# Compact six-axis arm for machine tending and small-parts assembly

**Who needs it and why**
- Machine builders and integrators who fit an arm between two machines. They buy in batches against a data sheet and reuse their grippers, floor plates and cables.

**Goals**
- Carry 7 kg, gripper included, with its centre up to 100 mm ahead of the tool face and 60 mm off its axis.
- Reach 905 mm from the waist axis to the wrist centre.
- Repeat within ±0.05 mm.
- Speeds: 220 °/s or more at waist, shoulder and elbow; 340 °/s or more at the three wrist axes.
- Travel: waist ±150°, forearm roll ±240°, wrist bend ±100°, tool ±300°.
- Near the wrist: six switched air outlets, one unswitched, and ten signal lines.

**Limits**
- 60 kg at most.
- Body no wider than 260 mm when facing forward; forearm ahead of the elbow no wider than 130 mm.
- Indoor factory use, IP40.

**Must fit**
- Tools to ISO 9409-1-31.5-4-M5.
- Floor plate: four M10 on a 160 mm square; two 6 mm pins 184 mm apart, 66 mm ahead of the waist axis.
- Our controller: six 230 V servo amplifiers of up to 750 W, 24 V brake outputs, serial encoders.
- Air at 4.9 bar through one 4 mm and one 6 mm tube.

**Safety and upkeep**
- Holds its pose when power is cut.
- The waist stops mechanically if control fails at full speed, stretched out and loaded.
- Keeps its position count through 12 months unpowered; upkeep must not lose it.

**Volume and cost**
- 1,500 a year.
- Works cost up to €9,000; tooling for all made pieces up to €400,000.

---

**What the load asks of each joint**

The worst hold is the arm stretched level. With the wrist turned so that the load's offset adds reach, its centre is 445 + 430 + √(180² + 60²) = 1,065 mm from the shoulder, so it asks 7 × 9.81 × 1.065 = 73 N·m there. The links add about 89 N·m, an estimate still to be tested, which makes about 162 N·m. At the elbow the load asks 7 × 9.81 × 0.62 = 43 N·m, and the forearm about 23 more.

At the wrist the load's centre lies √(180² + 60²) = 190 mm from the bend axis, which gives 13 N·m for both roll and bend, plus about 1 for the wrist itself. The tool axis sees 7 × 9.81 × 0.06 = 4.1 N·m.

**Gears without backlash**

One arc minute of play in a planetary gear at the waist moves the tool face, 985 mm out, by 0.29 mm. The brief allows ±0.05. Every joint therefore gets a strain wave unit with its own crossed roller bearing. They use stock gear sets, which serves the cost aim; only housings, shafts and bolt circles are made to order.

**Fitting the motors into 260 mm**

A shoulder motor outside its gear would reach 52 + 40 + 126 = 218 mm to the left, and the body would be 335 mm wide. Instead the 750 W motor lies inside the upper arm's hub and runs on through the hollow bearing stub on the right. The shoulder stays 235 mm wide.

An elbow motor on its axis would make the arm about 274 mm wide. It sits lower in the upper arm and drives the elbow through a belt with 210 mm between centres.

At the wrist bend, housing, gear and motor in line would take 53 + 17.5 + 82 = 152.5 mm, against 130. That motor lies across the fork behind the joint, again with a belt. It has a slim 14 mm brake: with the usual 32.5 mm one its end would stand outside the fork. The forearm comes to 115 mm.

The waist motor could stand on its axis, but would block the cables' way up. It stands 75 mm behind, and belt and gear leave a 36 mm hollow shaft. The roll motor stands 33 mm beside its axis for the same reason. No cable crosses the tool axis, so its motor drives directly.

**Torque and speed in hand**

Motor torque is taken at 70% efficiency, or less the hollow shafts' drag where that is worse, and capped by the gear.

- Waist: 137 N·m rated, 333 peak. With about 18.6 kg·m² stretched out, an estimate, the peak gives full speed in 0.28 s.
- Shoulder: 101 × 2.39 × 0.7 = 169 N·m, against 162.
- Elbow: 87 against 66.
- Roll: 20.7 against 14.
- Bend: 80 × 0.318 × 0.7 = 17.8 against 14.
- Tool: 7 against 4.1.

The fastest motors turn at 5,050 rpm of their 6,000. The gears' bearings take the tilting loads, helped by a second ball bearing at shoulder, elbow and bend. These float 0.6 mm axially, so that the gear alone locates the joint. At the waist's peak each of the twelve M5 output screws carries 333 / (12 × 0.036) = 771 N, by friction, which needs 771 / 0.15 = 5.1 kN of preload; an M5 of class 12.9 gives about 10. Bearing and gear ratings are to be confirmed with the suppliers.

**Ten castings, and why in sand**

Motors and gears weigh 9.5 + 11.2 = 20.7 kg. Most of the rest is structure, and iron, at 2.7 times aluminium's density, would break the 60 kg limit. The links are of A356, aged to T6.

Pressure die casting would need ten dies. At some €60,000 each they exceed the tooling budget, and their steel cores could not form the closed rooms inside. Sand cores can. Walls run from 10 mm in the base to 4 mm in the forearm tube, and machined faces carry 2 mm of stock.

Shoulder, upper arm and fork each have a separate right cheek. The arm's bearing stub reaches 8 mm into the shoulder's cheek, so the arm could not enter a one-piece fork. Two dowels place each cheek, one in a slot so that they don't fight.

The six covers and the wrist cap are moulded in PC-ABS, with brass limiters under their screws. Lids, motor plates and cable brackets are laser cut and need no dies. The gear pulleys, tool flange and stop pin are turned.

**Stopping a runaway waist**

At 285 °/s, stretched out and loaded, the arm and its drive carry about 230 J, an estimate. A rigid post that gave 2 mm would see 115 kN. So a lug on the shoulder strikes a soft steel pin, whose 18 mm neck folds. A trough in the base leaves room for about 60°.

The failed control may keep driving: nothing then keeps the motor to the gear's 333 N·m, and up to 100 × 8.5 = 850 N·m, counted without losses as these would only spare the pin, push the lug, 124 mm out, with 6.9 kN. At a flow stress near 400 MPa a 15 mm neck would resist with 15³/6 × 400 = 225 N·m. That takes up the energy alone in 59°, but with the push, 18 mm above the neck's root, the fold would be 230 / (225 − 6.9 × 18) = 2.28 rad, or 131°. The 18 mm neck resists with 18³/6 × 400 = 389 N·m and folds by 230 / (389 − 6.9 × 18) = 0.87 rad, or 50°. At 350 MPa it would be 230 / (340 − 6.9 × 18) = 1.07 rad, or 61°, so the bar's least strength must be specified.

The force is then 389 / 0.018 = 21.6 kN. Bending and twist bring the root of the lug, 30 mm wide, to about 130 MPa, and the pin presses on its hole in the base with about 170 MPa. Both are estimates; the castings yield near 200, but sand-cast A356-T6 is assured only 165. Both places, with the notch at the lug's root, must be worked out again before release. A urethane cap takes slow touches. The pin stands at the rear and the lug at the front, so contact comes at ±167.4°.

**Cables and air through moving joints**

Drives fill the left cheeks, cables the right. The harness rises through the waist's hollow shaft, winds like a clock spring round the shoulder motor, passes the elbow's stub in an S and runs down the roll axis. The wrist's lead makes two turns round a drum.

Twist decides the free lengths. The waist has 500 mm: 300°/m at the brief's ±150°, and 334 at the full ±167°, about the most a 6 mm hose usually takes. The elbow twists 289° in all over 298 mm, or 485°/m from mid travel. That is too much for a 6 mm hose, so this line splits into two 4 mm ones, usually allowed 500°/m, and joins again in the fork. Three double solenoid valves there feed the six switched outlets.

**Remembering position**

Three lithium cells behind the rear panel feed the encoders' turn counters, each through its own diode; this circuit isn't in the model yet. They are changed one at a time under a small lid.

**Building and servicing it**

The waist drive goes into the base, then the shoulder on top. The upper arm, with both its drives, slides in sideways and the cheek closes over it. The body harness is laid while the arm's right side is open. Elbow, tube, fork and wrist follow. The elbow belt is changed with only the left cover and a screwed pulley flange off; the roll belt is reached through a hatch. The brakes hold only through these belts, so the load comes off first, and the forearm hangs straight down or is propped. The service manual, still to be written, must make this the first step of every belt change. A belt that snaps would drop its joint, so their strength must be confirmed.

**Check against the brief**

- Payload and offset: not shown yet; the shoulder has only 4% in hand at full stretch, on estimated weights. The links must be weighed, and lightened if it goes.
- Reach: met, 30 + 445 + √(430² + 20²) = 905 mm.
- Repeatability: to be tested.
- Speeds: met, 252.5 °/s at the slowest main axis and 378.75 at the slowest wrist axis.
- Travel: met, ±167, ±270, ±120 and ±360°.
- Air outlets and signal lines: met, 6 + 1 and 10.
- Mass: met, 51 kg.
- Widths: met, 235 and 115 mm.
- IP40: to be tested.
- Tool, floor, controller and air interfaces: met, four M5 on 31.5 mm, M10 holes on a 160 mm square, 6 mm pins 184 apart and 66 ahead, 4 and 6 mm inlets, 230 V motors to 750 W. The encoders' protocol is still to be agreed.
- Holding without power: spring brakes on all axes; to be tested.
- Waist stop: to be tested in a crash; by the sums above, at 400 MPa, the pin folds by 50° of its 60 with the drive still pushing. The lug may yield slightly, and the pin is then renewed. Other axes are limited by the controller only.
- Position memory: about 14 months estimated; to be tested. A belt change loses the joint's zero until gauge pin or key restores it; the buyer must be asked whether that will do.
- Works cost and tooling: not costed. Sand casting, stock gear sets and laser-cut sheet serve them. Quotes for 1,500 a year are needed first.

The harness is the weakest point. Elbow and roll have little twist margin, their loops touch inside the elbow, and some motor leads bend tighter than usual. The loops must be parted and those bends eased, and then it needs a life test. Heavy places in the castings may hold small voids, so the first ones are X-rayed.

design.py (build123d, millimetres) builds the pieces and their assembly, and ends with product, the parts list, where each made piece names the folder of its shop programs. Its other words: bodies: what moves as one, the first standing still; joins: how the copies of a body hold; joints: a tree, each at 0 in the pose drawn; couples: gears, screws, belts and cables; order: each copy with the way it comes from, and how far; show: about six seconds of the product at work; stands: false if it is held, hung or bolted down; mounted: what a wall, door or bench holds; yearly: how many are made in a year; spec: the ratings, loads, sizes and flows of such a product; drives: what moves each axis; tools: tool points with their payload; harnesses: wires and cables with their ends, holds and runs, cut to length; tolerances: datums, sizes and fits that matter, by piece. Part 1 of 5:

FILE: design.py
"""Compact six-axis industrial arm: 7 kg payload, 905 mm reach, rear connector panel, plain tool flange."""
import math
from collections import Counter, namedtuple
from functools import cache

from build123d import *


def ring(d, count, start=0, at=(0, 0)):
    """Points on a bolt circle."""
    return [(at[0] + d / 2 * math.cos(a), at[1] + d / 2 * math.sin(a)) for a in (math.radians(start + 360 * k / count) for k in range(count))]


def grid(us, vs):
    return [(u, v) for u in us for v in vs]


def pair(middle, pitch):
    return middle - pitch / 2, middle + pitch / 2


# ---------------------------------------------------------------- axes
# Each link is modelled with the upper arm upright and the forearm level, pointing to -x. Its left side is -y.
J2_AHEAD, J2_HEIGHT = 30, 395
UPPER_ARM = 445
J4_RISE = 20
FOREARM = 430
FLANGE_REACH = 80
J2_AT, J3_AT, J4_AT = (-J2_AHEAD, J2_HEIGHT), (0, UPPER_ARM), (0, J4_RISE)  # each in the link before it
POSE = {"J1": 0, "J2": -18.3, "J3": 114, "J4": 0, "J5": 22, "J6": 0}  # as the controller counts: J3 is 90 with the forearm square to the upper arm
RANGE = {"J1": (-167, 167), "J2": (-100, 135), "J3": (-136, 153), "J4": (-270, 270), "J5": (-120, 120), "J6": (-360, 360)}
SPEED = {"J1": 285, "J2": 252.5, "J3": 303, "J4": 378.75, "J5": 378.75, "J6": 606}
GAP = 1  # between machined faces of links that turn on each other; two faces left as cast keep about twice as much
SEAM = 0.5  # beside a cover or a cheek
STOCK = 2  # on cast faces that are machined
PILOT = 2  # depth of the recess that centres a gear's output or a pulley
PLAY = 0.03  # a pilot is this much under its H7 bore
PRESS, SLEEVE_PRESS = 0.02, 0.09  # oversize of a bearing's stub, and of the seat of a thin sleeve
LEAD_IN = 0.5
DOWEL_SLOT = (0.6, 0.02)  # a dowel that only clocks a piece stands in a slot this much longer and wider

# ---------------------------------------------------------------- standard parts
PITCH = {2: 0.4, 3: 0.5, 4: 0.7, 5: 0.8, 6: 1, 8: 1.25}  # ISO 261
CLEAR = {2: 2.4, 3: 3.4, 4: 4.5, 5: 5.5, 6: 6.6}  # ISO 273
CAP_HEAD = {2: (3.8, 1.5), 3: (5.5, 2.5), 4: (7, 3), 5: (8.5, 4), 6: (10, 5)}  # ISO 4762: head, key
BUTTON_HEAD = {3: (5.7, 1.65, 2), 4: (7.6, 2.2, 2.5)}  # ISO 7380: head, height, key
SUNK_HEAD = 2.24  # ISO 10642: head over thread diameter
Ring = namedtuple("Ring", "bore od width")
BEARINGS = {"J2": Ring(130, 146, 8), "J3": Ring(80, 100, 10), "J5": Ring(50, 65, 7)}  # in the right cheeks
FLOAT = 0.6  # behind their outer rings, which slide in the cheeks: the gear alone locates each joint along its axis
SEALS = {"J1": Ring(160, 180, 7), "J2": Ring(138, 150, 7), "J3": Ring(115, 128, 7), "J4": Ring(80, 96, 8)}  # slim sections, made to order
WEAR_SLEEVES, SLEEVE_WALL = {"J1": 9, "J3": 27, "J4": 12}, 1  # lengths of the hard tracks under the greased lips; J2's lip runs on its gear
LIMITER_D = {3: 4.5, 4: 5.6}  # bushes that take the screws' force in the plastic covers
WASHER = Ring(5.3, 9, 1)  # ISO 7092
O_RING_CORD, O_RING_GROOVE = 1.5, (2, 1.2)  # width and depth: squeezed 20%, filled 74%

# ---------------------------------------------------------------- drives
# AC servo motors with brake and absolute encoder: square flange, lengths of the three sections, pilot, bolt circle, shaft, key
Motor = namedtuple("Motor", "square flange stator brake encoder cap pilot pcd screw shaft reach key plug rated peak grams")
# The wrist's 100 W motors have the stock stator and encoder, 68 mm together, and a slim 0.32 N m brake of 14 mm in place of the usual one of 32.5.
MOTORS = {750: Motor(80, 8, 68, 33, 25, 60, 70, 90, 6, 16, 30, 5, (18.2, 9.8, 9), 2.39, 8.5, 3000),
          400: Motor(60, 6, 60, 29.5, 22, 52, 50, 70, 5, 14, 25, 5, (18.2, 9.8, 9), 1.27, 4.8, 1600),
          150: Motor(40, 5, 61, 32.5, 18, 36, 30, 46, 3, 8, 15, 3, (16.2, 5.5, 4.5), 0.477, 1.67, 750),
          100: Motor(40, 5, 50, 14, 18, 36, 30, 46, 3, 8, 15, 3, (16.2, 5.5, 4.5), 0.318, 1.18, 550)}
SMALL_FRAME = 40  # these flanges are tapped
MOTOR_PILOT_H = 2.5
ENCODER_PLUG = (14, 4.7, 4.5)  # JST PH, 6 ways
# Strain wave units, each with its crossed roller bearing. The flange seats on z = 0, the output looks up.
# The gear sets are stock ones, each rated for its own length of flexspline; housings, shafts and bolt circles are as ordered for this arm.
# J2 has a full-length hat with the bearing round it, so that the unit is no longer than its 44 mm gear set; its circular spline is the output.
# J5 has a flat size 20 set, 14 mm long, and an input shaft on two ball bearings. Its flange is the stock circular spline, 70 x 6, held by its own twelve holes.
# J6 has a full-length size 14 cup, 23.5 mm long, which the tool flange closes. Its spigot holds the stock circular spline, 50 x 6.
Gear = namedtuple("Gear", "od flange pcd count screw body spigot depth height output out_pcd out_count out_screw")
GEARS = {"J1": Gear(147, 11, 132, 12, 5, 115, 115, 32.5, 25, 97, 72, 12, 5),
         "J2": Gear(138, 10, 126, 12, 5, 113, 100, 4.5, 40, 110, 96, 16, 5),
         "J3": Gear(115, 9, 102, 12, 4, 90, 90, 27.5, 21, 76, 57, 12, 4),
         "J4": Gear(95, 8, 84, 12, 3, 74, 74, 25.5, 19, 62, 42, 8, 4),
         "J5": Gear(70, 6, 62, 12, 3, 56, 55.5, 1.5, 17.5, 46, 34, 8, 4),
         "J6": Gear(65, 8, 58, 8, 3, 50, 52, 10, 13.5, 41, 13.8, 6, 3)}
OUTPUT_PROUD = {"J1": 3, "J3": 3, "J4": 3, "J5": 1, "J6": 1}
RACE_W = 6.5  # least length of a crossed roller bearing's inner ring
HAT_RING, HAT_BRIM, HAT_O_RING = 16, 2, 83  # J2: height of the bearing's outer ring, thickness of the hat's brim, seal between output and shoulder
CUP_CLAMP = (25, 4)  # J6: diameter and underside of the tapped plate inside the cup
INPUT_BEARING, INPUT_BEARING_Z = Ring(8, 16, 5), (-0.9, 10.7)  # J5: one in the housing and one in the output take the belt's pull
GEAR_PIN = {"J1": 4, "J2": 4, "J3": 4, "J4": 4, "J5": 3}  # one dowel clocks each housing, and one each output
ZERO_PIN, ZERO_KEY = 4, (6, 3)  # mastering: a gauge pin through both links at J2, J3 and J5, a key across the seam at J1 and J4; J6 is gauged from its pin hole
HollowShaft = namedtuple("HollowShaft", "bore shaft end end_d pcd screw")
HOLLOW = {"J1": HollowShaft(36, 44, 39.5, 54, 45, 4), "J3": HollowShaft(29, 35, 33.5, 42, 35.5, 3), "J4": HollowShaft(23, 28, 31.5, 35, 29, 3)}
# The wave generator reaches from low to high, the flexspline to floor. Torques in N m; grams of housing, output and wave generator.
Wave = namedtuple("Wave", "kind size ratio d low high floor rated peak grams")
WAVES = {"J1": Wave("hollow", 32, 100, 79, -26, -12, 4, 137, 333, (2620, 1220, 520)),
         "J2": Wave("full-length high-torque hat", 32, 100, 76, 25, 38, -2.5, 178, 433, (750, 1390, 590)),
         "J3": Wave("hollow", 25, 100, 61, -22, -11, 4, 87, 204, (1230, 570, 250)),
         "J4": Wave("hollow", 20, 50, 49, -20, -11, 4, 25, 56, (800, 370, 160)),
         "J5": Wave("flat input-shaft", 20, 80, 49, 0, 6, 10.7, 24, 51, (160, 125, 100)),
         "J6": Wave("full-length high-torque cup", 14, 50, 33, -10, -4, 9.5, 7, 23, (240, 70, 45))}
WAVE_CAP, WAVE_SCREW = 1.5, {"J2": 5, "J6": 3}  # these two wave generators are keyed and screwed to their motors' shafts
WATTS = {"J1": 750, "J2": 750, "J3": 400, "J4": 150, "J5": 100, "J6": 100}
MOTOR_O_RING = {"J2": 74, "J6": 33}  # these two motors close their gears' grease rooms
EFFICIENCY = 0.7
DRAG = {"J1": 0.85, "J3": 0.35, "J4": 0.35}  # N m that the seals and bearings of a hollow input shaft take
# HTD belts by pitch: width, pitch line over the land, back over the pitch line; the groove's root diameter, depth, flare of its flanks and tip radius
Tooth = namedtuple("Tooth", "width land back groove depth flare tip")
TEETH = {5: Tooth(9, 0.57, 1.1, 3.2, 2.2, 6, 0.48), 3: Tooth(6, 0.38, 0.8, 1.9, 1.3, 10, 0.3)}
Belt = namedtuple("Belt", "pitch teeth gear_teeth motor_teeth")
BELTS = {"J1": Belt(5, 70, 40, 40), "J3": Belt(5, 114, 30, 30), "J4": Belt(3, 55, 40, 25), "J5": Belt(3, 94, 25, 25)}
PULLEY_FACE, PULLEY_FLANGE, PULLEY_RIM = {5: 11, 3: 7}, 1, 1.2
LOOSE_FLANGE = {"J3": 1.5}  # screwed to the end of the gear's pulley


def pitch_radius(pitch, teeth):
    return pitch * teeth / (2 * math.pi)


def centres(joint):
    """The distance between a belt's two pulleys."""
    belt = BELTS[joint]
    free = belt.pitch * (belt.teeth - (belt.gear_teeth + belt.motor_teeth) / 2)
    return (free + math.sqrt(free ** 2 - 8 * pitch_radius(belt.pitch, belt.gear_teeth - belt.motor_teeth) ** 2)) / 4


def flange_holes(joint, at=(0, 0)):
    gear = GEARS[joint]
    if joint == "J6":  # the narrow wrist has no room for the two at its sides
        return [p for p in ring(gear.pcd, gear.count) if abs(p[1]) > 1]
    return ring(gear.pcd, gear.count, 180 / gear.count, at)


def output_holes(joint, at=(0, 0)):
    return ring(GEARS[joint].out_pcd, GEARS[joint].out_count, 180 / GEARS[joint].out_count, at)


def flange_pin(joint, at=(0, 0)):
    return ring(GEARS[joint].pcd, 1, 0, at)


def output_pin(joint, at=(0, 0)):
    return ring(GEARS[joint].out_pcd - 10 * (joint == "J5"), 1, 0, at)  # J5's lies inside its countersunk heads


def bracket_holes(at, way, steps=None):
    """The screws of a cable bracket that stands at (x, y, z) on a face square to y."""
    return [ring(2 * step, 1, way, at[::2])[0] for step in steps or BRACKET_HOLES]


def motor_holes(watts, at=(0, 0)):
    return ring(MOTORS[watts].pcd, 4, 45, at)


BELT_WAY = {"J1": 0, "J3": -86, "J4": 194, "J5": -13}  # from the gear to its motor
MOTOR_AT = {joint: ring(2 * centres(joint), 1, BELT_WAY[joint], at)[0] for joint, at in (("J1", (0, 0)), ("J3", J3_AT), ("J4", J4_AT), ("J5", (0, 0)))}
SLACKEN, TIGHTEN = 1.5, {"J1": 1.5, "J3": 1, "J4": 0.7}  # travel of a motor in its slots

# ---------------------------------------------------------------- cable brackets and guides
BRACKET_T, BRACKET_W, BRACKET_FOOT, BRACKET_HOLES = 2, 12, 28, (12, 22)
BRACKET_NECK, BRACKET_TIE = (7, 6), 7  # width and length of the neck for the cable tie; its middle from the tip
# Each bears a tug of 50 N on the harness. The bend's radius is the sheet's thickness.
Bracket = namedtuple("Bracket", "leg root t holes", defaults=(BRACKET_W, BRACKET_T, grid(BRACKET_HOLES, [0])))
BRACKETS = {"long": Bracket(68, 24, 3, grid([19], pair(0, 12))), "medium": Bracket(50, 25), "short": Bracket(26), "flat": Bracket(20)}
BRACKET_MIDDLE = [sum(BRACKET_HOLES) / 2]
BUNDLE_R, TIE_REACH = 7, 9

# ---------------------------------------------------------------- base (origin: on J1, on the floor)
FOOT, FOOT_H, FOOT_R, FOOT_PAD_H, FOOT_PAD_SLOPE = 196, 24, 20, 18, 20
FOOT_PAD = [(68, 110), (68, 76), (76, 68), (110, 68), (110, 110)]
FOOT_DOWEL_PAD = [(-57, 110), (-57, 87), (-76, 68), (-110, 68), (-110, 110)]
FOOT_HOLES, FOOT_HOLE_D = grid(pair(0, 160), pair(0, 160)), 12  # for M10
FOOT_DOWELS = grid([-66], pair(0, 184))  # 6 H7
PEDESTAL_R, PEDESTAL_BLEND, WAIST_R, WAIST_Z, BASE_WALL = 96, 7, 107, 196, 10
BASE_FLOOR, BASE_ROOF = 20, 186
BOX_X, BOX_W, BOX_Z, BOX_TOP, BOX_SLOPE = 155, 132, 11, 184, 8
BOTTOM_R, BOTTOM_OPENING = 88, (76, 55, 136)  # radius, half width and end of the keyhole
BOTTOM_SCREWS = [p for p in ring(164, 6, 30) if p[0] < 1] + grid([141], pair(0, 116))
PANEL, PANEL_T, PANEL_OPENING = (-62, 62, 15, 180), 4, (-51, 51, 25, 168)
PANEL_SCREWS = grid(pair(0, 113), (22, 97, 172))
SOCKET_AT, SOCKET_SIZE, SOCKET_CUTOUT, SOCKET_PITCH = (26, 76), (43, 93, 29), (35, 66), (32, 83)  # size 10 B heavy-duty housing
SOCKET_SCREWS = grid(*(pair(m, p) for m, p in zip(SOCKET_AT, SOCKET_PITCH)))
SOCKET_PIVOT, SOCKET_LEVER, SOCKET_HANDLE = 21, [(-8, 14), (9, 14), (12, 24), (45, 46), (45, 53), (-8, 53)], (32, 43, 49, 52)
BASE_SIGNAL_AT, BASE_CAP_H = (-33, 46), 27
AIR_INLETS, AIR_INLET_D = dict(zip((4, 6), grid(pair(0, 26), [157]))), 12  # by tube
EARTH_AT, EARTH_TERMINAL_AT = (36, 157), (-36, 157)  # the stud inside, and the user's screw outside
BOARD, BOARD_T, BOARD_AT, BOARD_PITCH, STANDOFF, STANDOFF_STUD = (50, 90), 1.6, (-23, 103), (42, 82), 15, 3.5
# Three back-up cells look out through a window in the panel, under a lid of their own.
CELL_ROWS = [4.5 + 21.5 * k for k in (-1, 0, 1)]  # on the board
CELL_HOLES = grid(pair(0, 17), CELL_ROWS)  # for the holders' rivets
BATTERY_AT, BATTERY_WINDOW, BATTERY_LID = (BOARD_AT[0], BOARD_AT[1] + CELL_ROWS[1]), (45, 64), (53, 78)
BATTERY_LID_SCREWS = grid([BATTERY_AT[0]], pair(BATTERY_AT[1], 70.5))
BOARD_SCREWS = grid(*(pair(m, p) for m, p in zip(BOARD_AT, BOARD_PITCH)))
# The shoulder's lug meets the stop half a degree beyond each end of J1's range. The buffer takes a slow overrun, and passes about 5 mm under the lifting pads.
# In an overrun at full speed, stretched out, with the rated load and the drive still pushing, the soft steel pin's neck folds about 50 degrees
# into its well, which has room for 60, and the pin is renewed.
STOP_AT, STOP_SEAT, STOP_TOP, STOP_WELL = (124, 0), 179, 208, (108, 141, -21, 21)
STOP_RELIEF, STOP_RELIEF_Z = (56, 23), 182.5  # length, width and floor of the trough in the well's rim that takes the folded pin
STOP_NECK, STOP_COLLAR, STOP_SHANK = 18, (26, 8), (20, 28)  # diameters, and depths under the seat
STOP_BUFFER, STOP_BUFFER_END = Ring(STOP_NECK, 24, 14), 2
STOP_ROOTS = [((101, 149, -29, 29), PANEL_OPENING[3]), ((111, 138, -24, 24), STOP_SEAT - STOP_SHANK[1])]  # outlines and undersides
J1_ZERO = (0, WAIST_R)
J1_SEAT, J1_PLATE_Z, J1_PLATE_T = 205, 148, 6
J1_POSTS = grid((54, 102), pair(0, 93))
J1_POST_TIP, J1_POST_ROOT = 13, 16  # diameters; slim enough for the roof to feed them
J1_PLATE = [(13, 10), (44, 53), (118, 53), (118, -53), (44, -53), (13, -10)]
LID_T = 2

# ---------------------------------------------------------------- shoulder (origin as the base)
# height, middle in x, half depth and half width at the corners, crown of front and back, crown of the sides, corner blend
SHOULDER_ROWS = [(WAIST_Z + GAP - STOCK, 0, 75.7, 75.7, 31.3, 31.3, 30), (245, -2, 77, 79, 32, 30, 28), (290, -7, 72, 91, 29, 21, 18),
                 (340, -20, 67, 103, 19, 13, 7), (J2_HEIGHT, -J2_AHEAD, 69, 106, 15, 11.5, 3)]
SHOULDER_WALL = 7
SHOULDER_SLOT, SHOULDER_FILLETS = (-52, 66), (16, 6)  # between the cheeks
SHOULDER_SPLIT, SHOULDER_LEDGE = 56, 244  # the right cheek is a piece of its own
FLOOR_Z, FLOOR_FLAT, FLOOR_R, FLOOR_FALL = 279, (-42, 40), 72, 38
LUG, LUG_W, LUG_BLEND = [(-100, 199), (-127, 199), (-127, 216), (-100, 243)], 30, 3
LIFT_PAD_Z, LIFT_PAD_Y, LIFT_PAD, LIFT_PAD_BLEND = 227, 111, (56, 26), 2
LIFT_HOLES = grid(pair(0, 28), [LIFT_PAD_Z])
WAIST_LID = [(-56, -28), (-24, -47), (24, -47), (54, -28), (54, 28), (24, 50), (-24, 50), (-56, 28)]
WAIST_LID_Z, WAIST_OPENING, WAIST_LID_SCREWS = FLOOR_Z - 2.5, 84, grid((-49, 47), pair(0, 50))
WAIST_LID_NOTCH = 6  # to pry it up
J1_FACE = J1_SEAT + GEARS["J1"].height
WEB_Z = J1_FACE + 9
SHOULDER_WINDOW = (-24, 11, 250, 273)  # cable way into the right cheek
SHOULDER_CHEEK_SCREWS, SHOULDER_CHEEK_DOWELS, SHOULDER_CHEEK_SEAT = grid((-68, -49, 49, 66), [256]), grid(pair(0, 114), [268]), 68
SHOULDER_BRACKET_AT, SHOULDER_BRACKET_WAY, SHOULDER_BOND = (1, 86, 346), 37, (31.5, 356)
COIL_FENCE, COIL_FENCE_ENDS = (122, 134), (-100, -35, 320, 374)  # diameters and extent of a rib in the cheek that bounds the J2 coil
J2_ZERO_WAY = 30  # on the gear's bolt circle, under the left cover
Cover = namedtuple("Cover", "seam seat wall screws screw recess")
SHOULDER_COVER = Cover(98, 103, 2.5, [(-37, 457), (-89, 373), (29, 373)], 4, 8.4)
SHOULDER_COVER_ARC = ((-28, 562), 220)  # its lower edge: centre and radius

# ---------------------------------------------------------------- upper arm (origin: on J2)
ARM_BOW = 23  # its middle line bows backward
# share of the way from J2 to J3, half depth, left side at the front and the back corner, right side likewise, crown of the sides
ARM_ROWS = [(0, 77, 49, 49, 63, 63, 1), (0.19, 70, 49, 48.5, 63, 62.5, 1), (0.29, 66, 52.5, 48.5, 63.5, 63, 2.5), (0.41, 65, 75, 57, 82, 72, 8),
            (0.52, 65, 89, 76, 90, 84, 12), (0.65, 65, 90, 89, 90, 90, 13), (0.8, 66, 90, 90, 90, 90, 13), (1, 69, 90, 90, 90, 90, 13)]
ARM_CROWN, ARM_BLEND, ARM_WALL = 3, 2, 6  # of front and back; of the corners
ARM_HUB, ARM_HUB_D = (SHOULDER_SLOT[0] + GAP, SHOULDER_SLOT[1] - GAP), 148
ARM_SLOT = (-60, 72)
ARM_SPLIT, ARM_LEDGE = 58, 118  # the right cheek is a piece of its own
SADDLE_AT, SADDLE_R, SADDLE_HOLLOW, SADDLE_BLEND = (10, 265), 31, 18, 11.5  # floor of the elbow fork
SADDLE_SLOPES = (17, 44)  # from upright, in front and behind
ARM_COVER = Cover(84, 87, 2.5, [(-35, 238), (78, 302), *grid(pair(0, 124), [UPPER_ARM])], 4, 8.4)
ARM_COVER_ARC = ((-110, 520), 305)
ARM_BOSS_W = 9  # the left cover's screw bosses run square into the wall, and are slim enough for it to feed them
J2_SEAT, J2_ADAPTER_SEAT, J2_MOTOR_Y, J2_ADAPTER_SPIGOT, J2_WALL_Y = -52, -42, -38, 112, -27
J2_FACE = J2_SEAT - GEARS["J2"].height
J2_STUB_BORE, HUB_BRACKET_AT = 120, (10, 68, 39)
HUB_LUG = [(16, 37), (33, 26), (58, 36), (42, 54), (16, 64)]
J3_SEAT, J3_PLATE_Y, J3_PLATE_T, J3_PULLEY_HOLE = -32.5, -57, 6, 58
J3_FACE = J3_SEAT + GEARS["J3"].height
J3_PLATE = [(-15.5, 185), (45, 185), (45, 264), (27, 283), (1, 283), (-15.5, 264)]
# The plate slides under two shoulder screws, and is locked from the belt's side: the belt is set with only the left cover off.
J3_PLATE_GUIDES, J3_PLATE_SCREWS, J3_LOCK_Y = grid((-5, 34), [196]), grid((7, 21), [274]), -65
GUIDE_SCREW = (4, 8, 6, 6.5, 10)  # thread, its length, shoulder, its length, head
J3_BELT_ROOM, J3_BELT_WALL = 62, 4  # a pocket under the skin, in which the belt passes round the open end of the motor's pulley
J3_ZERO = 56  # above the axis, under the right cover, with J3 at 90
ARM_WINDOW = [(-19.5, 140), (49, 140), (49, 266), (29, 287), (-1, 287), (-19.5, 266)]
ARM_CHEEK_SCREWS, ARM_CHEEK_DOWELS, ARM_CHEEK_SEAT = [(-32, 160), (68, 170), (-31, 205), (64, 235)], [(-32, 182), (67, 202)], 64
ARM_BRACKET_AT, ARM_BRACKET_WAY = (17, 80, 340), -110
# The body's harness and the forearm's meet under the right cover, at three plug pairs and two hose unions.
# A 6 mm hose is too stiff for J3 and J4, so that line goes on from a Y union as two 4 mm hoses, which join again at the manifold.
UNION_AT, UNION_SEAT, UNION_L, UNION_EAR = {4: (-29, 282), 6: (58, 282)}, 78, 32, (10, 3)  # their screws; reach and thickness of the ear

# ---------------------------------------------------------------- elbow housing and forearm tube (origin: on J3)
TUBE_X = (-288, -108)
# x, left and right side, bottom and top, width and height of the upper bevels, of the lower bevels
FOREARM_ROWS = [(TUBE_X[0] - STOCK, -57, 52, -35, 71, 14, 8, 14, 10), (-200, -57, 54, -39, 71, 15, 9, 14, 12), (-140, -57, 55, -43, 71, 16, 10, 14, 13),
                (TUBE_X[1], -57, 56, -48, 71, 17, 10, 14, 14), (-70, -57, 56, -60, 71, 18, 10, 14, 19), (-35, -57, 56, -69, 71, 12, 6, 9, 8), (0, -57, 56, -71, 71, 2, 2, 2, 2)]
FOREARM_CROWN, FOREARM_WALL = 1, 4.5
TOP_PADS = {"elbow": (-50, 70, 12), "tube": (-214.5, 50, 11)}  # x, pitch and depth of two M5 holes
TOP_PAD_W, TOP_PAD_Z = 15, 73
# To change the J4 motor, a long key reaches each screw of the tube along the fork's right side, with J4 turned to suit.
TUBE_SCREWS, TUBE_DOWELS, TUBE_FLANGE, TUBE_ACCESS_D = grid(pair(0, 85), (-17, 55)), [(24, 64), (0, -41)], 12, 9.5
ELBOW_DRUM_BORE, J3_STUB_BORE, ELBOW_WEB_Y = 121, 68, J3_FACE + 7
ELBOW_WINDOW, ELBOW_BRACKET_AT, ELBOW_BOND = (-52, 21, -9, 48), (17, 33), (8, -22)
ELBOW_ARCH = (-24, ELBOW_WINDOW[1], 20, 56)  # raises the window over the harness
ELBOW_LID_TILT, ELBOW_LID_Z, ELBOW_LID, ELBOW_OPENING = 16, -79, (-82, -30, -29, 29), (-72, -40, -20, 20)
ELBOW_LID_SCREWS = grid((-77, -35), pair(0, 48))
J4_SEAT, J4_WALL_X, J4_PLATE_X, J4_PLATE_T = -251, -239, -206, 3
J4_FACE = J4_SEAT - GEARS["J4"].height
J4_PLATE = [(-52, -8.5), (-28, -8.5), (-16, -27), (2, -27), (17, 8), (17, 32), (2, 65), (-16, 65), (-28, 33), (-52, 33)]
J4_PLATE_SCREWS = grid([-7], (-21, 59))
# A hatch in the tube's right side opens on the J4 belt, the screws of its motor plate and the motor's plugs.
TUBE_HATCH, TUBE_LID, TUBE_LID_Y = (-226, -138, -9, 47), (-236, -128, -13, 51), 52
TUBE_LID_SCREWS = grid((-231, -133), (0, 38))
TUBE_PLUG_HEAD, J4_ZERO = (11.5, 1.5), (20, -58)  # the key's slot is measured from J4

# ---------------------------------------------------------------- wrist fork (origin: the wrist centre)
FORK_REAR = FOREARM + TUBE_X[0] - GAP
FORK_ROWS = [(0, -54.5, 46, -47.5, 47.5, 11, 6, 11, 6), (70, -56.5, 50, -51, 50, 13, 7, 13, 8), (FORK_REAR + STOCK, -57, 52, -55, 51, 14, 8, 14, 10)]
FORK_SLOT, FORK_SLOT_END = (-26, 29), 71
FORK_COVER_SCREWS = [(-31, -27), (-31, 27), (134, -46), (134, 44.5)]
FORK_COVERS = {-1: Cover(46, 49.5, 2, FORK_COVER_SCREWS, 3, 8), 1: Cover(39, 41, 2, FORK_COVER_SCREWS, 3, 8)}
FORK_FACE = FOREARM + J4_FACE
FORK_ROOM, FORK_NECK_FLOOR, FORK_ACCESS_D = (78, 133, -46.5, 46), FORK_FACE - 7, 50
J5_MOTOR_Y, J5_WALL_Y, J5_BELT_Y = -37, -41, -48
J5_BELT_ROOM = [(20, 22), (126, 4), (126, -44.5), (76, -44.5), (20, -26)]
J5_PULLEY_RELIEF = (34, 0.6)  # in the left cover, over the gear's pulley
J5_DRUM, J5_DRUM_Y, J5_DRUM_WALL = 26, 23.5, 1  # a tube on the right cover, round which the J6 lead winds: diameter, place and wall at its tip
FORK_CHEEK_SCREWS, FORK_CHEEK_DOWELS = grid([74.5], pair(0, 76)) + grid([135.8], pair(0, 56)), [(74.5, 30), (137, -16)]
FORK_WINDOW, FORK_GROOVE_Y = (79, 128, -45, 42), 34
CLIP_AT, CLIP_REACH, CLIP_BORE, CLIP_T, CLIP_W = (74.5, -2), 7, 5.2, 0.8, 6
FORK_BOND, J5_ZERO = (74.5, -12), (0, -38)  # under the right cover
PORT_SEAT, PORT_PLATE, PORT_PLATE_T = 50, (81.5, 131, -13.5, 23.5), 2
PORT_SCREWS = grid((88, 108), (-9, 19))
VALVE_X, VALVE_PORTS, VALVE_SIZE, VALVE_Y, VALVE_SCREWS = (91.5, 102, 112.5), (1, 6, 11), (10, 52, 15), -4, (-7.5, 16)  # ports A, P, B
VALVE_EXHAUST, SILENCER = -3.5, (7, 8)  # port R, common to both sides of a valve; hexagon and length
AIR_X, AIR_SUPPLY_Y, AIR_THROUGH_Y = 123, 4, 16
FITTING_D, FITTING_L = {4: 7.8, 6: 9.8}, 13  # M5 push-in fittings by tube
TWINS, Y_FITTING_L = pair(0, 8), 16  # the two 4 mm ports of a Y union or fitting
MANIFOLD, MANIFOLD_Z = (84, 127.5, -13, 23), 38
MANIFOLD_BOSS = [(86, -4), (127.5, -4), (127.5, 21), (120, 21), (114, 15), (86, 15)]
SIGNAL_AT, SIGNAL_FLANGE, SIGNAL_PITCH, SIGNAL_BODY, SIGNAL_CAP = (125.5, -26.5), (24, 2), 18, 14, (23, 5.5, 16)
FORK_USER_HOLES = grid([136.5], (-7, 16))  # M3, 7 deep

# ---------------------------------------------------------------- wrist and tool flange (origin: the wrist centre)
WRIST_R, WRIST_Y, WRIST_BACK = 47, (FORK_SLOT[0] + GAP, FORK_SLOT[1] - GAP), 30
NOSE_X, NOSE_H, NOSE_R, J6_SEAT = -43, 68, 8, -57.5
NOSE_SWELL, NOSE_SWELL_X = GEARS["J6"].spigot + 3, -45  # the wall round the J6 gear stands 2.5 out of the left side
NOSE_SCREWS, NOSE_DOWELS = grid(pair(0, 40), pair(0, 59)), [(-10, -28), (12, -28)]
WRIST_TUNNEL, J5_STUB_BORE, J5_PILOT = (-21, 24, -22, 24), 44.5, 16
J5_FLOOR_NOTCH = [(-30, -7), (-9.5, -7), (-9.5, 10), (0, 16), (0, 30), (-30, 30)]
WRIST_PLUG_WAY = (-11, 13, 10, 30.5)  # the J6 motor slides in with its plugs on
J5_SEAT = WRIST_Y[0] - GEARS["J5"].height
CAP_FLANGE, CAP_H, CAP_WALL, CAP_SCREWS = (-23, 26, -34.5, 34.5), 19, 2, grid((-17, 20), pair(0, 60))
TOOL_SPIGOT, TOOL_RECESS, TOOL_PCD, TOOL_BOSS, TOOL_LENGTH, TOOL_FLOOR = 40, 20, 31.5, 23, 13, 4  # ISO 9409-1-31.5-4-M5
TOOL_DOWEL = ring(32, 1)  # clocks the flange on J6's output and carries its peak torque


# ================================================================ helpers
def plane(axis, at):
    """The plane square to an axis. Points on it are (y, z) for X, (x, z) for Y and (x, y) for Z."""
    return {"X": Plane.YZ.offset(at), "Y": Plane.XZ.offset(-at), "Z": Plane.XY.offset(at)}[axis[-1]]


def sign(way):
    return -1 if way[0] == "-" else 1


def toward(way):
    return Vector(*(sign(way) * (way[-1] == axis) for axis in "XYZ"))


def spot(way, at, point=(0, 0), turn=0):
    """A place on a plane, with its z along way and its x turned from the plane's."""
    base = plane(way, at)
    x_dir = base.x_dir * math.cos(math.radians(turn)) + base.y_dir * math.sin(math.radians(turn))
    return Plane(base.from_local_coords(point), x_dir=x_dir, z_dir=toward(way)).location


def circles(d, points=((0, 0),)):
    with BuildSketch() as sketch:
        with Locations(*points):
            Circle(d / 2)
    return sketch.sketch


def polygon(points, radius=0, grow=0):
    area = sum(a[0] * b[1] - b[0] * a[1] for a, b in zip(points, points[1:] + points[:1]))
    with BuildSketch() as sketch:
        Polygon(*(points if area > 0 else points[::-1]), align=None)
        if grow:
            offset(amount=grow, kind=Kind.INTERSECTION)
        if radius:
            fillet(sketch.vertices(), radius)
    return sketch.sketch


def rect(u0, u1, v0, v1, radius=0, grow=0):
    return polygon([(u0 - grow, v0 - grow), (u1 + grow, v0 - grow), (u1 + grow, v1 + grow), (u0 - grow, v1 + grow)], radius)


def slots(length, width, points, turn=0):
    with BuildSketch() as sketch:
        with Locations(*points):
            SlotOverall(length, width, rotation=turn)
    return sketch.sketch


def pad(axis, start, end, sketch, mode=Mode.ADD):
    """Extrudes a sketch between two places on an axis."""
    return extrude(plane(axis, start) * sketch, abs(end - start), dir=toward(axis[-1]) * math.copysign(1, end - start), mode=mode)


def cut(axis, start, end, sketch):
    return pad(axis, start, end, sketch, Mode.SUBTRACT)


def cushion(axis, start, end, sketch, radius):
    """An extrusion with both rims rounded, for cores."""
    with BuildPart() as part:
        pad(axis, start, end, sketch)
        ends = part.faces().sort_by(Axis((0, 0, 0), toward(axis)))
        fillet(ends[0].edges() + ends[-1].edges(), radius)
    return part.part


def turned(profile):
    """A solid of revolution about z, from (diameter, z) points."""
    with BuildPart() as part:
        revolve(Plane.XZ * polygon([(d / 2, z) for d, z in profile]), Axis.Z)
    return part.part


def zone(x=(-700, 700), y=(-700, 700), z=(-700, 700)):
    (x0, x1), (y0, y1), (z0, z1) = sorted(x), sorted(y), sorted(z)
    return Solid.make_box(x1 - x0, y1 - y0, z1 - z0, Plane((x0, y0, z0)))


# Machined features. way is the side that the tool comes from; top and bottom are places on that axis.
Cut = namedtuple("Cut", "kind name way top bottom d at other shape tilt", defaults=(0, ((0, 0),), 0, None, 0))


def faced(name, way, at, shape, tilt=0):
    return Cut("face", name, way, at + sign(way) * (STOCK + 1), at, shape=shape, tilt=tilt)


def milled(name, way, top, bottom, shape, cored=False):
    return Cut("pocket", name, way, top, bottom, other=cored, shape=shape)


def bored(name, way, top, bottom, d, cored, at=(0, 0), fit=False):
    return Cut("seat" if fit else "bore", name, way, top, bottom, d, [at], cored)


def spigot(name, way, top, bottom, d, outside, at=(0, 0), fit=True):
    return Cut("spigot" if fit else "step", name, way, top, bottom, d, [at], outside)


def grooved(name, way, top, inside):
    """An O-ring's groove in a face."""
    return Cut("ring", name, way, top, top - sign(way) * O_RING_GROOVE[1], inside, other=inside + 2 * O_RING_GROOVE[0])


def drilled(name, way, top, bottom, d, at, sink=0):
    return Cut("drill", name, way, top, bottom, d, at, sink)


def spotted(name, way, top, bottom, d, at):
    return Cut("spotface", name, way, top, bottom, d, at)


def reamed(name, way, top, depth, d, at, through=False):
    return Cut("ream", name, way, top, top - sign(way) * depth, d, at, through)


def tapped(name, way, top, depth, d, at, through=False, tilt=0):
    return Cut("tap", name, way, top, top - sign(way) * depth, d, at, through, tilt=tilt)


def dowel_slot(d, at, turn=0):
    return slots(d + DOWEL_SLOT[0], d + DOWEL_SLOT[1], at, turn)


def dowelled(way, top, depth, d, at):
    """Takes two dowels: a reamed hole, and a slot that points at it."""
    (u0, v0), (u1, v1) = at
    slot = dowel_slot(d, at[1:], math.degrees(math.atan2(v1 - v0, u1 - u0)))
    return [reamed("dowel", way, top, depth, d, at[:1]), milled("dowel slot", way, top, top - sign(way) * depth, slot)]


def seal_track(joint, way, top, bottom, outside, at=(0, 0)):
    return spigot("seat of the wear sleeve", way, top, bottom, SEALS[joint].bore - 2 * SLEEVE_WALL + SLEEVE_PRESS, outside, at)


def zero_slot(way, at, point):
    """Half of the slot for a mastering key, open to the outside."""
    return milled("zero slot", way, at, at - sign(way) * ZERO_KEY[1], slots(20, ZERO_KEY[0], [point], 90))


def predrill(feature):
    """Diameter of the drill before a tap or reamer, and how much deeper it goes."""
    d, beyond = (feature.d - PITCH[feature.d], 2 * PITCH[feature.d]) if feature.kind == "tap" else (feature.d - 0.2, 1)
    return round(d + 0.001, 1), 0 if feature.other else beyond


def machine(features):
    """Cuts the features out of the part that is being built."""
    tools = []
    for f in features:
        depth, d, tilt = abs(f.top - f.bottom), f.d, Rot(0, f.tilt, 0)
        if f.shape:
            tools += [tilt * Solid.extrude(plane(f.way, f.bottom) * face, toward(f.way) * depth) for face in f.shape.faces()]
            continue
        wall = [(d, 0), (d, -depth)]
        if f.kind == "seat":
            wall = [(d + 2 * LEAD_IN, 0), (d, -LEAD_IN), (d, -depth)]
        if f.kind == "drill" and f.other:
            wall = [(f.other, 0), (d, (d - f.other) / 2), (d, -depth)]
        if f.kind in ("tap", "ream") and not f.other:
            core, beyond = predrill(f)
            wall += [(core, -depth), (core, -depth - beyond)]
        profile = [(0, 0), *wall, (0, wall[-1][1])]
        if f.kind in ("spigot", "step", "ring"):
            profile = [(f.other, 0), (f.other, -depth), (d, -depth)] + ([(d, -LEAD_IN), (d - 2 * LEAD_IN, 0)] if f.kind == "spigot" else [(d, 0)])
        tool = turned(profile).solid()
        tools += [tilt * spot(f.way, f.top, point) * tool for point in f.at]
    add(tools, mode=Mode.SUBTRACT)


def finish_casting(casting, core, features):
    with BuildPart() as part:
        add(casting)
        add(core, mode=Mode.SUBTRACT)
        machine([f for f in features if f.shape])
        machine([f for f in features if not f.shape])
    return part.part


def outline(base, corners):
    """A closed outline through corners (u, v, blend, crown), anticlockwise: each side is an arc with that crown, each corner is blended."""
    sides = []
    for (u0, v0, blend0, crown), (u1, v1, blend1, _) in zip(corners, corners[1:] + corners[:1]):
        a, b = base.from_local_coords((u0, v0)), base.from_local_coords((u1, v1))
        arc = Edge.make_three_point_arc(a, (a + b) / 2 + (b - a).cross(base.z_dir).normalized() * crown, b) if crown else Edge.make_line(a, b)
        sides += [(arc @ t, arc % t) for t in (blend0 / arc.length, 1 - blend1 / arc.length)]
    edges = []
    for (a, way_a), (b, way_b) in zip(sides, sides[1:] + sides[:1]):
        handle = (b - a).length / (3 * math.cos(math.radians(way_a.get_angle(way_b)) / 4) ** 2)
        edges.append(Edge.make_bezier(a, a + way_a * handle, b - way_b * handle, b))
    return Wire(edges)


def even(rows, count, level_at=()):
    """Rows at even steps, on curves that pass through the given ones without overshoot, and run level into the ends named."""
    steps = [b[0] - a[0] for a, b in zip(rows, rows[1:])]
    rates = [[(v - u) / h for u, v in zip(a[1:], b[1:])] for a, b, h in zip(rows, rows[1:], steps)]
    slopes = [rates[0], *([2 * p * q / (p + q) if p * q > 0 else 0 for p, q in zip(a, b)] for a, b in zip(rates, rates[1:])), rates[-1]]
    for end in level_at:
        slopes[end] = [0] * len(rates[0])
    out = []
    for i in range(count):
        s = rows[0][0] + i * sum(steps) / (count - 1)
        k = max(j for j in range(len(steps)) if rows[j][0] <= s)
        t, h = (s - rows[k][0]) / steps[k], steps[k]
        out.append((s, *((1 + 2 * t) * (1 - t) ** 2 * a + t * (1 - t) ** 2 * h * p + t * t * (3 - 2 * t) * b + t * t * (t - 1) * h * q
                         for a, b, p, q in zip(rows[k][1:], rows[k + 1][1:], slopes[k], slopes[k + 1]))))
    return out


def sculpt(sections, barrels=()):
    """A loft through outlines. barrels: (end, point on a joint's axis, way out): half a turn of that end's outline closes it."""
    faces = list(Shell.make_loft(sections).faces()) + [Face(sections[end]) for end in (0, -1) if end not in [b[0] for b in barrels]]
    for end, centre, out in barrels:
        way = Vector(out).cross(Vector(0, 1, 0))
        for edge in sections[end].edges():
            first, last = ((edge @ t - Vector(centre)).dot(way) > 0 for t in (0, 1))
            if first or last:
                faces.append(Face.revolve(edge.trim(0 if first else 0.5, 1 if last else 0.5), 180, Axis(centre, (0, 1, 0))))
    return Solid(Shell(faces)).fix()


# ================================================================ outer shapes; with a wall, the room inside them
@cache
def shoulder_skin(wall=0):
    sections = []
    for z, x, depth, width, crown, side_crown, blend in even(SHOULDER_ROWS, 19, level_at=[-1]):
        k = 1 - wall / (depth + crown)
        depth, width, crown, side_crown = depth * k, width - wall + side_crown * (1 - k), crown * k, side_crown * k
        sections.append(outline(plane("Z", z), [(x - depth, -width, blend, side_crown), (x + depth, -width, blend, crown),
                                           (x + depth, width, blend, side_crown), (x - depth, width, blend, crown)]))
    return sculpt(sections, [(-1, (-J2_AHEAD, 0, J2_HEIGHT), (0, 0, 1))])


@cache
def shoulder_slot(wall=0):
    """The room between the cheeks, over a floor that falls away in front and behind."""
    (x0, x1), z, r = FLOOR_FLAT, FLOOR_Z - wall, FLOOR_R - wall
    with BuildPart() as slot:
        with BuildSketch(plane("Y", SHOULDER_SLOT[1] + wall)):
            with BuildLine():
                Line((x0, z), (x1, z))
                front, back = JernArc((x0, z), (-1, 0), r, FLOOR_FALL), JernArc((x1, z), (1, 0), r, -FLOOR_FALL)
                a, b = front @ 1 + (front % 1) * 50, back @ 1 + (back % 1) * 50
                Polyline(front @ 1, a, (a.X, 600), (b.X, 600), b, back @ 1)
            make_face()
        extrude(amount=SHOULDER_SLOT[1] - SHOULDER_SLOT[0] + 2 * wall)
        for k, radius in zip((0, -1), SHOULDER_FILLETS):
            fillet([e for e in slot.faces().sort_by(Axis.Y)[k].edges() if e.bounding_box().max.Z < FLOOR_Z + 1], radius + wall)
    return slot.part


def arm_station(share):
    """The plane across the upper arm's bowed middle line."""
    spine = Edge.make_three_point_arc((0, 0, 0), (ARM_BOW, 0, UPPER_ARM / 2), (0, 0, UPPER_ARM))
    way = spine % share
    return Plane(spine @ share, x_dir=(way.Z, 0, -way.X), z_dir=way)


@cache
def arm_skin(wall=0, blend=ARM_BLEND):
    sections = []
    for share, depth, *widths, crown in even(ARM_ROWS, 19, level_at=[0, -1]):
        left_front, left_back, right_front, right_back = (w - wall for w in widths)
        sections.append(outline(arm_station(share), [(wall - depth, -left_front, blend, crown), (depth - wall, -left_back, blend, ARM_CROWN),
                                                     (depth - wall, right_back, blend, crown), (wall - depth, right_front, blend, ARM_CROWN)]))
    return sculpt(sections, [(0, (0, 0, 0), -arm_station(0).z_dir), (-1, (0, 0, UPPER_ARM), arm_station(1).z_dir)])


@cache
def arm_slot(wall=0):
    """The room between the elbow cheeks, over a saddle that is scooped for the folded forearm."""
    y0, y1, low = ARM_SLOT[0] - wall, ARM_SLOT[1] + wall, SADDLE_R + SADDLE_HOLLOW - wall
    front, back = (Plane(Pos(SADDLE_AT[0], 0, SADDLE_AT[1]) * Rot(0, turn, 0) * Plane.YZ.location) for turn in (SADDLE_SLOPES[0] - 90, 90 - SADDLE_SLOPES[1]))
    corners = [(y0, low, SADDLE_BLEND + wall, SADDLE_HOLLOW), (y1, low, SADDLE_BLEND + wall, 0), (y1, 280, 5, 0), (y0, 280, 5, 0)]
    with BuildPart() as slot:
        revolve(Face(outline(front, corners)), Axis(front.origin, (0, 1, 0)), 180 - sum(SADDLE_SLOPES))
        extrude(Face(outline(front, corners)), 140, dir=-front.z_dir)
        extrude(Face(outline(back, corners)), 140, dir=back.z_dir)
    return slot.part


def bevelled(row, wall, crown):
    """A forearm section: a slightly crowned rectangle with four bevels."""
    x, y0, y1, z0, z1, top_w, top_h, low_w, low_h = row
    y0, y1, z0, z1, blend = y0 + wall, y1 - wall, z0 + wall, z1 - wall, top_w / 12
    return outline(plane("X", x), [(y0 + low_w, z0, blend, crown), (y1 - low_w, z0, blend, 0), (y1, z0 + low_h, blend, crown), (y1, z1 - top_h, blend, 0),
                               (y1 - top_w, z1, blend, crown), (y0 + top_w, z1, blend, 0), (y0, z1 - top_h, blend, crown), (y0, z0 + low_h, blend, 0)])


@cache
def forearm_skin(wall=0):
    return sculpt([bevelled(row, wall, FOREARM_CROWN) for row in even(FOREARM_ROWS, 16, level_at=[-1])], [(-1, (0, 0, 0), (1, 0, 0))])


@cache
def fork_skin(wall=0):
    return sculpt([bevelled(row, wall, FOREARM_CROWN) for row in even(FORK_ROWS, 5)], [(0, (0, 0, 0), (-1, 0, 0))])


def under_cover(arc, window, inset=0):
    """What a cover takes of a cheek's side: all above the arc of its lower edge."""
    with BuildSketch() as sketch:
        add(rect(*window))
        with Locations(arc[0]):
            Circle(arc[1] - inset, mode=Mode.INTERSECT)
        fillet(sketch.vertices(), 11)
    return sketch.sketch


SHOULDER_SIDE, ARM_SIDE = (-125, 65, 300, 490), (-90, 110, 180, 535)


# ================================================================ base
def keyhole(radius, half_width, end, corner):
    with BuildSketch() as sketch:
        Circle(radius)
        add(rect(0, end, -half_width, half_width))
        fillet(sketch.vertices().filter_by(lambda v: v.X > 1), corner)
    return sketch.sketch


def box_profile(inset=0, rise=0):
    front, back = PEDESTAL_R - 46, BOX_X - inset - 1 if inset else BOX_X + STOCK
    top = lambda x: BOX_TOP + rise - inset + (BOX_X - x) * math.tan(math.radians(BOX_SLOPE))
    floor = BASE_FLOOR if inset else BOX_Z - STOCK
    return polygon([(front, floor), (back, floor), (back, top(back)), (front + 30, top(front + 30)), (front, top(front + 30))])

@cache
def base_casting():
    with BuildPart() as box:
        loft([plane("Y", y) * box_profile(rise=rise).face() for y, rise in ((-BOX_W / 2, 0), (0, 1.5), (BOX_W / 2, 0))], ruled=True)
        fillet([e for e in box.edges() if abs(e.center().Y) > BOX_W / 2 - 1 and e.center().Z > BOX_TOP and e.center().X > 60], 3)
    neck, top, skirt = SEALS["J1"].bore + 2 * STOCK, WAIST_Z + STOCK, 2 * (PEDESTAL_R + 2 * PEDESTAL_BLEND)
    with BuildPart() as pedestal:  # its blend runs out at the sides of the foot
        add(turned([(0, FOOT_PAD_H), (skirt, FOOT_PAD_H), (skirt, FOOT_H), (2 * PEDESTAL_R, FOOT_H), (2 * WAIST_R, top), (neck, top), (neck, J1_SEAT + STOCK), (0, J1_SEAT + STOCK)]))
        fillet(pedestal.edges().filter_by(GeomType.CIRCLE).filter_by(lambda e: abs(e.radius - PEDESTAL_R) < 0.01), PEDESTAL_BLEND)
        cut("Z", 0, FOOT_H + 2 * PEDESTAL_BLEND, circles(2 * FOOT) - rect(*pair(0, FOOT), *pair(0, FOOT)))
    with BuildPart() as part:
        pad("Z", -STOCK, FOOT_H, rect(*pair(0, FOOT), *pair(0, FOOT), FOOT_R))
        add(pedestal.part)
        for corner in (FOOT_PAD, FOOT_DOWEL_PAD):
            for hand in (-1, 1):
                recess = plane("Z", FOOT_PAD_H) * polygon([(x, hand * y) for x, y in corner], 6)
                extrude(recess, FOOT_H + PEDESTAL_BLEND - FOOT_PAD_H, taper=-FOOT_PAD_SLOPE, mode=Mode.SUBTRACT)
        add(box.part)
    return part.part


@cache
def base_core():
    with BuildPart() as part:
        add(turned([(0, BASE_FLOOR), (2 * (PEDESTAL_R - BASE_WALL), BASE_FLOOR), (2 * (WAIST_R - BASE_WALL - 1), BASE_ROOF), (0, BASE_ROOF)]))
        fillet(part.edges().filter_by(GeomType.CIRCLE), 6)
        add(cushion("Y", *pair(0, BOX_W - 12), box_profile(BASE_WALL + 1), 3))
        pad("Z", -20, BASE_FLOOR + 5, keyhole(*BOTTOM_OPENING, 11))
        pad("Z", BASE_ROOF - 5, J1_SEAT + 25, circles(GEARS["J1"].spigot - 2 * STOCK))
        pad("X", BOX_X - 20, BOX_X + 25, rect(*PANEL_OPENING, 4))
        post = turned([(0, J1_PLATE_Z - STOCK), (J1_POST_TIP, J1_PLATE_Z - STOCK), (J1_POST_ROOT, BASE_ROOF + 2), (0, BASE_ROOF + 2)])
        with Locations(*J1_POSTS):
            add(post, mode=Mode.SUBTRACT)
        for root, underside in STOP_ROOTS:
            cut("Z", underside, WAIST_Z, rect(*root, 10))
    return part.part


BASE_CUTS = [
    faced("foot", "-Z", 0, rect(*pair(0, FOOT), *pair(0, FOOT), grow=2)),
    milled("bottom plate seat", "-Z", -STOCK, BOX_Z, keyhole(BOTTOM_R + 1, BOX_W / 2 + 1, BOX_X + 16, 11), cored=True),
    drilled("mounting holes", "-Z", 0, FOOT_PAD_H, FOOT_HOLE_D, FOOT_HOLES),
    reamed("locating holes", "-Z", 0, FOOT_PAD_H, 6, FOOT_DOWELS, through=True),
    tapped("bottom plate", "-Z", BOX_Z, 8, 4, BOTTOM_SCREWS),
    spotted("motor posts", "-Z", J1_PLATE_Z - STOCK, J1_PLATE_Z, 15, J1_POSTS),
    tapped("motor plate", "-Z", J1_PLATE_Z, 13, 5, J1_POSTS),
    faced("gear seat", "+Z", J1_SEAT, circles(SEALS["J1"].od)),
    seal_track("J1", "+Z", J1_SEAT, WAIST_Z, 2 * WAIST_R + 4),
    zero_slot("+Z", WAIST_Z, J1_ZERO),
    bored("gear pilot", "+Z", J1_SEAT, BASE_ROOF - 1, GEARS["J1"].spigot, GEARS["J1"].spigot - 2 * STOCK, fit=True),
    tapped("gear", "+Z", J1_SEAT, 11, 5, flange_holes("J1")),
    reamed("gear dowel", "+Z", J1_SEAT, 5, GEAR_PIN["J1"], flange_pin("J1")),
    milled("stop well", "+Z", WAIST_Z, STOP_SEAT, rect(*STOP_WELL, 14)),
    milled("trough for the folded pin", "+Z", WAIST_Z, STOP_RELIEF_Z, slots(*STOP_RELIEF, [STOP_AT], 90)),
    bored("stop pin's collar", "+Z", STOP_SEAT, STOP_SEAT - STOP_COLLAR[1], STOP_COLLAR[0], 0, STOP_AT, fit=True),
    reamed("stop pin's shank", "+Z", STOP_SEAT - STOP_COLLAR[1], STOP_SHANK[1] - STOP_COLLAR[1], STOP_SHANK[0], [STOP_AT], through=True),
    faced("panel seat", "+X", BOX_X, rect(*pair(0, BOX_W), BOX_Z, BOX_TOP, grow=4)),
    tapped("panel", "+X", BOX_X, 8.5, 4, PANEL_SCREWS),
]


def make_base():
    return finish_casting(base_casting(), base_core(), BASE_CUTS)


# ================================================================ shoulder
J1_GUIDE = Ring(28, HOLLOW["J1"].bore - 3, 89)  # liner of the hollow shaft
GUIDE_COLLAR = (7, 2)  # how much wider than the liner, and how thick


@cache
def shoulder_shape():
    return shoulder_skin() - shoulder_slot()


@cache
def shoulder_room():
    return shoulder_skin(SHOULDER_WALL) - shoulder_slot(SHOULDER_WALL + 2)


@cache
def shoulder_casting():
    with BuildPart() as lug:
        extrude(Plane.XZ * polygon(LUG), LUG_W / 2, both=True, taper=3)
        fillet([e for e in lug.edges() if abs(e.center().Y) > LUG_W / 2 - 0.1], 2)
    with BuildPart() as part:
        add(shoulder_shape())
        add(zone(y=(SHOULDER_SPLIT + STOCK, 200), z=(SHOULDER_LEDGE + STOCK, 600)), mode=Mode.SUBTRACT)
        cut("Y", -SHOULDER_COVER.seam - STOCK, -130, under_cover(SHOULDER_COVER_ARC, SHOULDER_SIDE, STOCK))
        add(Pos(-J2_AHEAD, 0, J2_HEIGHT) * Rot(0, -RANGE["J2"][1], 0) * (arm_skin(-3.5, 9) & zone(z=(70, 200))), mode=Mode.SUBTRACT)  # relief for the arm, bowed right down
        add(lug.part)
        fillet(part.edges(Select.NEW), LUG_BLEND)
        for hand in (-1, 1):
            loft([plane("Y", hand * y) * slots(LIFT_PAD[0] + grow, LIFT_PAD[1] + grow, [(0, LIFT_PAD_Z)]).face() for y, grow in ((LIFT_PAD_Y - 12, 5), (LIFT_PAD_Y + STOCK, -1))])
            fillet(part.edges(Select.NEW), LIFT_PAD_BLEND)
        cut("Z", WAIST_LID_Z, FLOOR_Z + 12, polygon(WAIST_LID, 7, grow=1))
    return part.part


@cache
def shoulder_core():
    gear = GEARS["J2"]
    with BuildPart() as skirt:
        add(cushion("Z", J1_SEAT + 3, J1_FACE - PILOT - STOCK, circles(2 * (WAIST_R - SHOULDER_WALL)), 5))
        add(zone(y=pair(0, 2 * (LIFT_PAD_Y - 27))), mode=Mode.INTERSECT)
        pad("Z", WAIST_Z - 25, J1_SEAT + 6, circles(SEALS["J1"].od - 2 * STOCK - 2))
    with BuildPart() as part:
        add(shoulder_room())
        add(zone(y=(-200, SHOULDER_SPLIT - 13), z=(WEB_Z + STOCK, J2_HEIGHT - 40)), mode=Mode.INTERSECT)
        cut("Y", -130, 0, circles(gear.od + 20, [J2_AT]))
        pad("Z", WEB_Z + 10, FLOOR_Z + 20, circles(WAIST_OPENING))
        pad("Y", 20, SHOULDER_SPLIT + 25, rect(*SHOULDER_WINDOW, 5))
        pad("Z", J1_SEAT + 10, WEB_Z + 10, circles(J1_GUIDE.od - 2 * STOCK - 2))
        add(skirt.part)
        depth = SHOULDER_SLOT[0] - J2_FACE - PILOT - STOCK
        add(spot("-Y", SHOULDER_SLOT[0], J2_AT) * turned([(0, -20), (gear.od, -20), (gear.od, 16), (gear.body + 1, 16), (gear.body + 1, depth), (0, depth)]))
    return part.part


SHOULDER_CUTS = [
    faced("skirt", "-Z", WAIST_Z + GAP, circles(2 * WAIST_R + 6)),
    bored("seal seat", "-Z", WAIST_Z + GAP, WAIST_Z + GAP + SEALS["J1"].width, SEALS["J1"].od, SEALS["J1"].od - 6, fit=True),
    bored("roof over the gear", "-Z", J1_FACE - PILOT - STOCK, J1_FACE - PILOT, GEARS["J1"].body + 6, J1_GUIDE.od - 6),
    bored("output pilot", "-Z", J1_FACE - PILOT, J1_FACE, GEARS["J1"].output, J1_GUIDE.od - 6, fit=True),
    bored("cable guide seat", "-Z", J1_FACE, WEB_Z + STOCK + 1, J1_GUIDE.od, J1_GUIDE.od - 6, fit=True),
    drilled("J1 output", "-Z", J1_FACE, WEB_Z + STOCK, CLEAR[5], output_holes("J1")),
    reamed("J1 dowel", "-Z", J1_FACE, 5, GEAR_PIN["J1"], output_pin("J1")),
    zero_slot("-Z", WAIST_Z + GAP, J1_ZERO),
    spotted("J1 screw seats", "+Z", WEB_Z + STOCK, WEB_Z, 10, output_holes("J1")),
    spotted("cable guide collar", "+Z", WEB_Z + STOCK, WEB_Z, J1_GUIDE.od + GUIDE_COLLAR[0] + 2, [(0, 0)]),
    tapped("lid", "+Z", WAIST_LID_Z, 8, 3, WAIST_LID_SCREWS, through=True),
    milled("cheek seat", "+Y", LIFT_PAD_Y + 1, SHOULDER_SPLIT, rect(-115, 115, SHOULDER_LEDGE, FLOOR_Z + 12, 11), cored=True),
    faced("right lifting pad", "+Y", LIFT_PAD_Y, rect(*pair(0, LIFT_PAD[0]), *pair(LIFT_PAD_Z, LIFT_PAD[1]), grow=2)),
    tapped("right lifting pad", "+Y", LIFT_PAD_Y, 18, 8, LIFT_HOLES),
    tapped("cheek", "+Y", SHOULDER_SPLIT, 13, 6, SHOULDER_CHEEK_SCREWS, through=True),
    reamed("cheek dowels", "+Y", SHOULDER_SPLIT, 8, 6, SHOULDER_CHEEK_DOWELS),
    tapped("cable bracket", "+Y", SHOULDER_SPLIT, 8, 4, grid([BUNDLE_R + u for u in BRACKET_HOLES], [sum(SHOULDER_WINDOW[2:]) / 2])),
    bored("room for the gear's flange", "+Y", SHOULDER_SLOT[0], SHOULDER_SLOT[0] - 18, GEARS["J2"].od + 4, GEARS["J2"].body, J2_AT),
    bored("seal seat", "+Y", SHOULDER_SLOT[0], SHOULDER_SLOT[0] - SEALS["J2"].width - 1, SEALS["J2"].od, GEARS["J2"].od + 4, J2_AT, fit=True),
    bored("room for the gear", "+Y", SHOULDER_SLOT[0] - 18, J2_FACE + PILOT + STOCK, GEARS["J2"].body + 5, GEARS["J2"].body, J2_AT),
    bored("floor of that room", "+Y", J2_FACE + PILOT + STOCK, J2_FACE + PILOT, GEARS["J2"].body + 5, 0, J2_AT),
    bored("output pilot", "+Y", J2_FACE + PILOT, J2_FACE, GEARS["J2"].output, 0, J2_AT, fit=True),
    milled("cover seat", "-Y", -119, -SHOULDER_COVER.seam, under_cover(SHOULDER_COVER_ARC, SHOULDER_SIDE), cored=True),
    drilled("J2 output", "-Y", -SHOULDER_COVER.seam, J2_FACE, CLEAR[5], output_holes("J2", J2_AT)),
    reamed("J2 dowel", "-Y", -SHOULDER_COVER.seam, SHOULDER_COVER.seam + J2_FACE, GEAR_PIN["J2"], output_pin("J2", J2_AT), through=True),
    reamed("zero pin", "-Y", -SHOULDER_COVER.seam, SHOULDER_COVER.seam + SHOULDER_SLOT[0] - HAT_RING - 2, ZERO_PIN, ring(GEARS["J2"].pcd, 1, J2_ZERO_WAY, J2_AT), through=True),
    tapped("cover", "-Y", -SHOULDER_COVER.seam, 8.5, 4, SHOULDER_COVER.screws),
    faced("left lifting pad", "-Y", -LIFT_PAD_Y, rect(*pair(0, LIFT_PAD[0]), *pair(LIFT_PAD_Z, LIFT_PAD[1]), grow=2)),
    tapped("left lifting pad", "-Y", -LIFT_PAD_Y, 18, 8, LIFT_HOLES),
]


def make_shoulder():
    return finish_casting(shoulder_casting(), shoulder_core(), SHOULDER_CUTS)


SHOULDER_BRACKET_BOSS = bracket_holes(SHOULDER_BRACKET_AT, SHOULDER_BRACKET_WAY, BRACKET_MIDDLE)


@cache
def shoulder_cheek_casting():
    with BuildPart() as part:
        add(shoulder_shape())
        add(zone(y=(SHOULDER_SPLIT - STOCK, 200), z=(SHOULDER_LEDGE + SEAM - STOCK, 600)), mode=Mode.INTERSECT)
        cut("Y", SHOULDER_COVER.seam + STOCK, 130, under_cover(SHOULDER_COVER_ARC, SHOULDER_SIDE, STOCK))
    return part.part
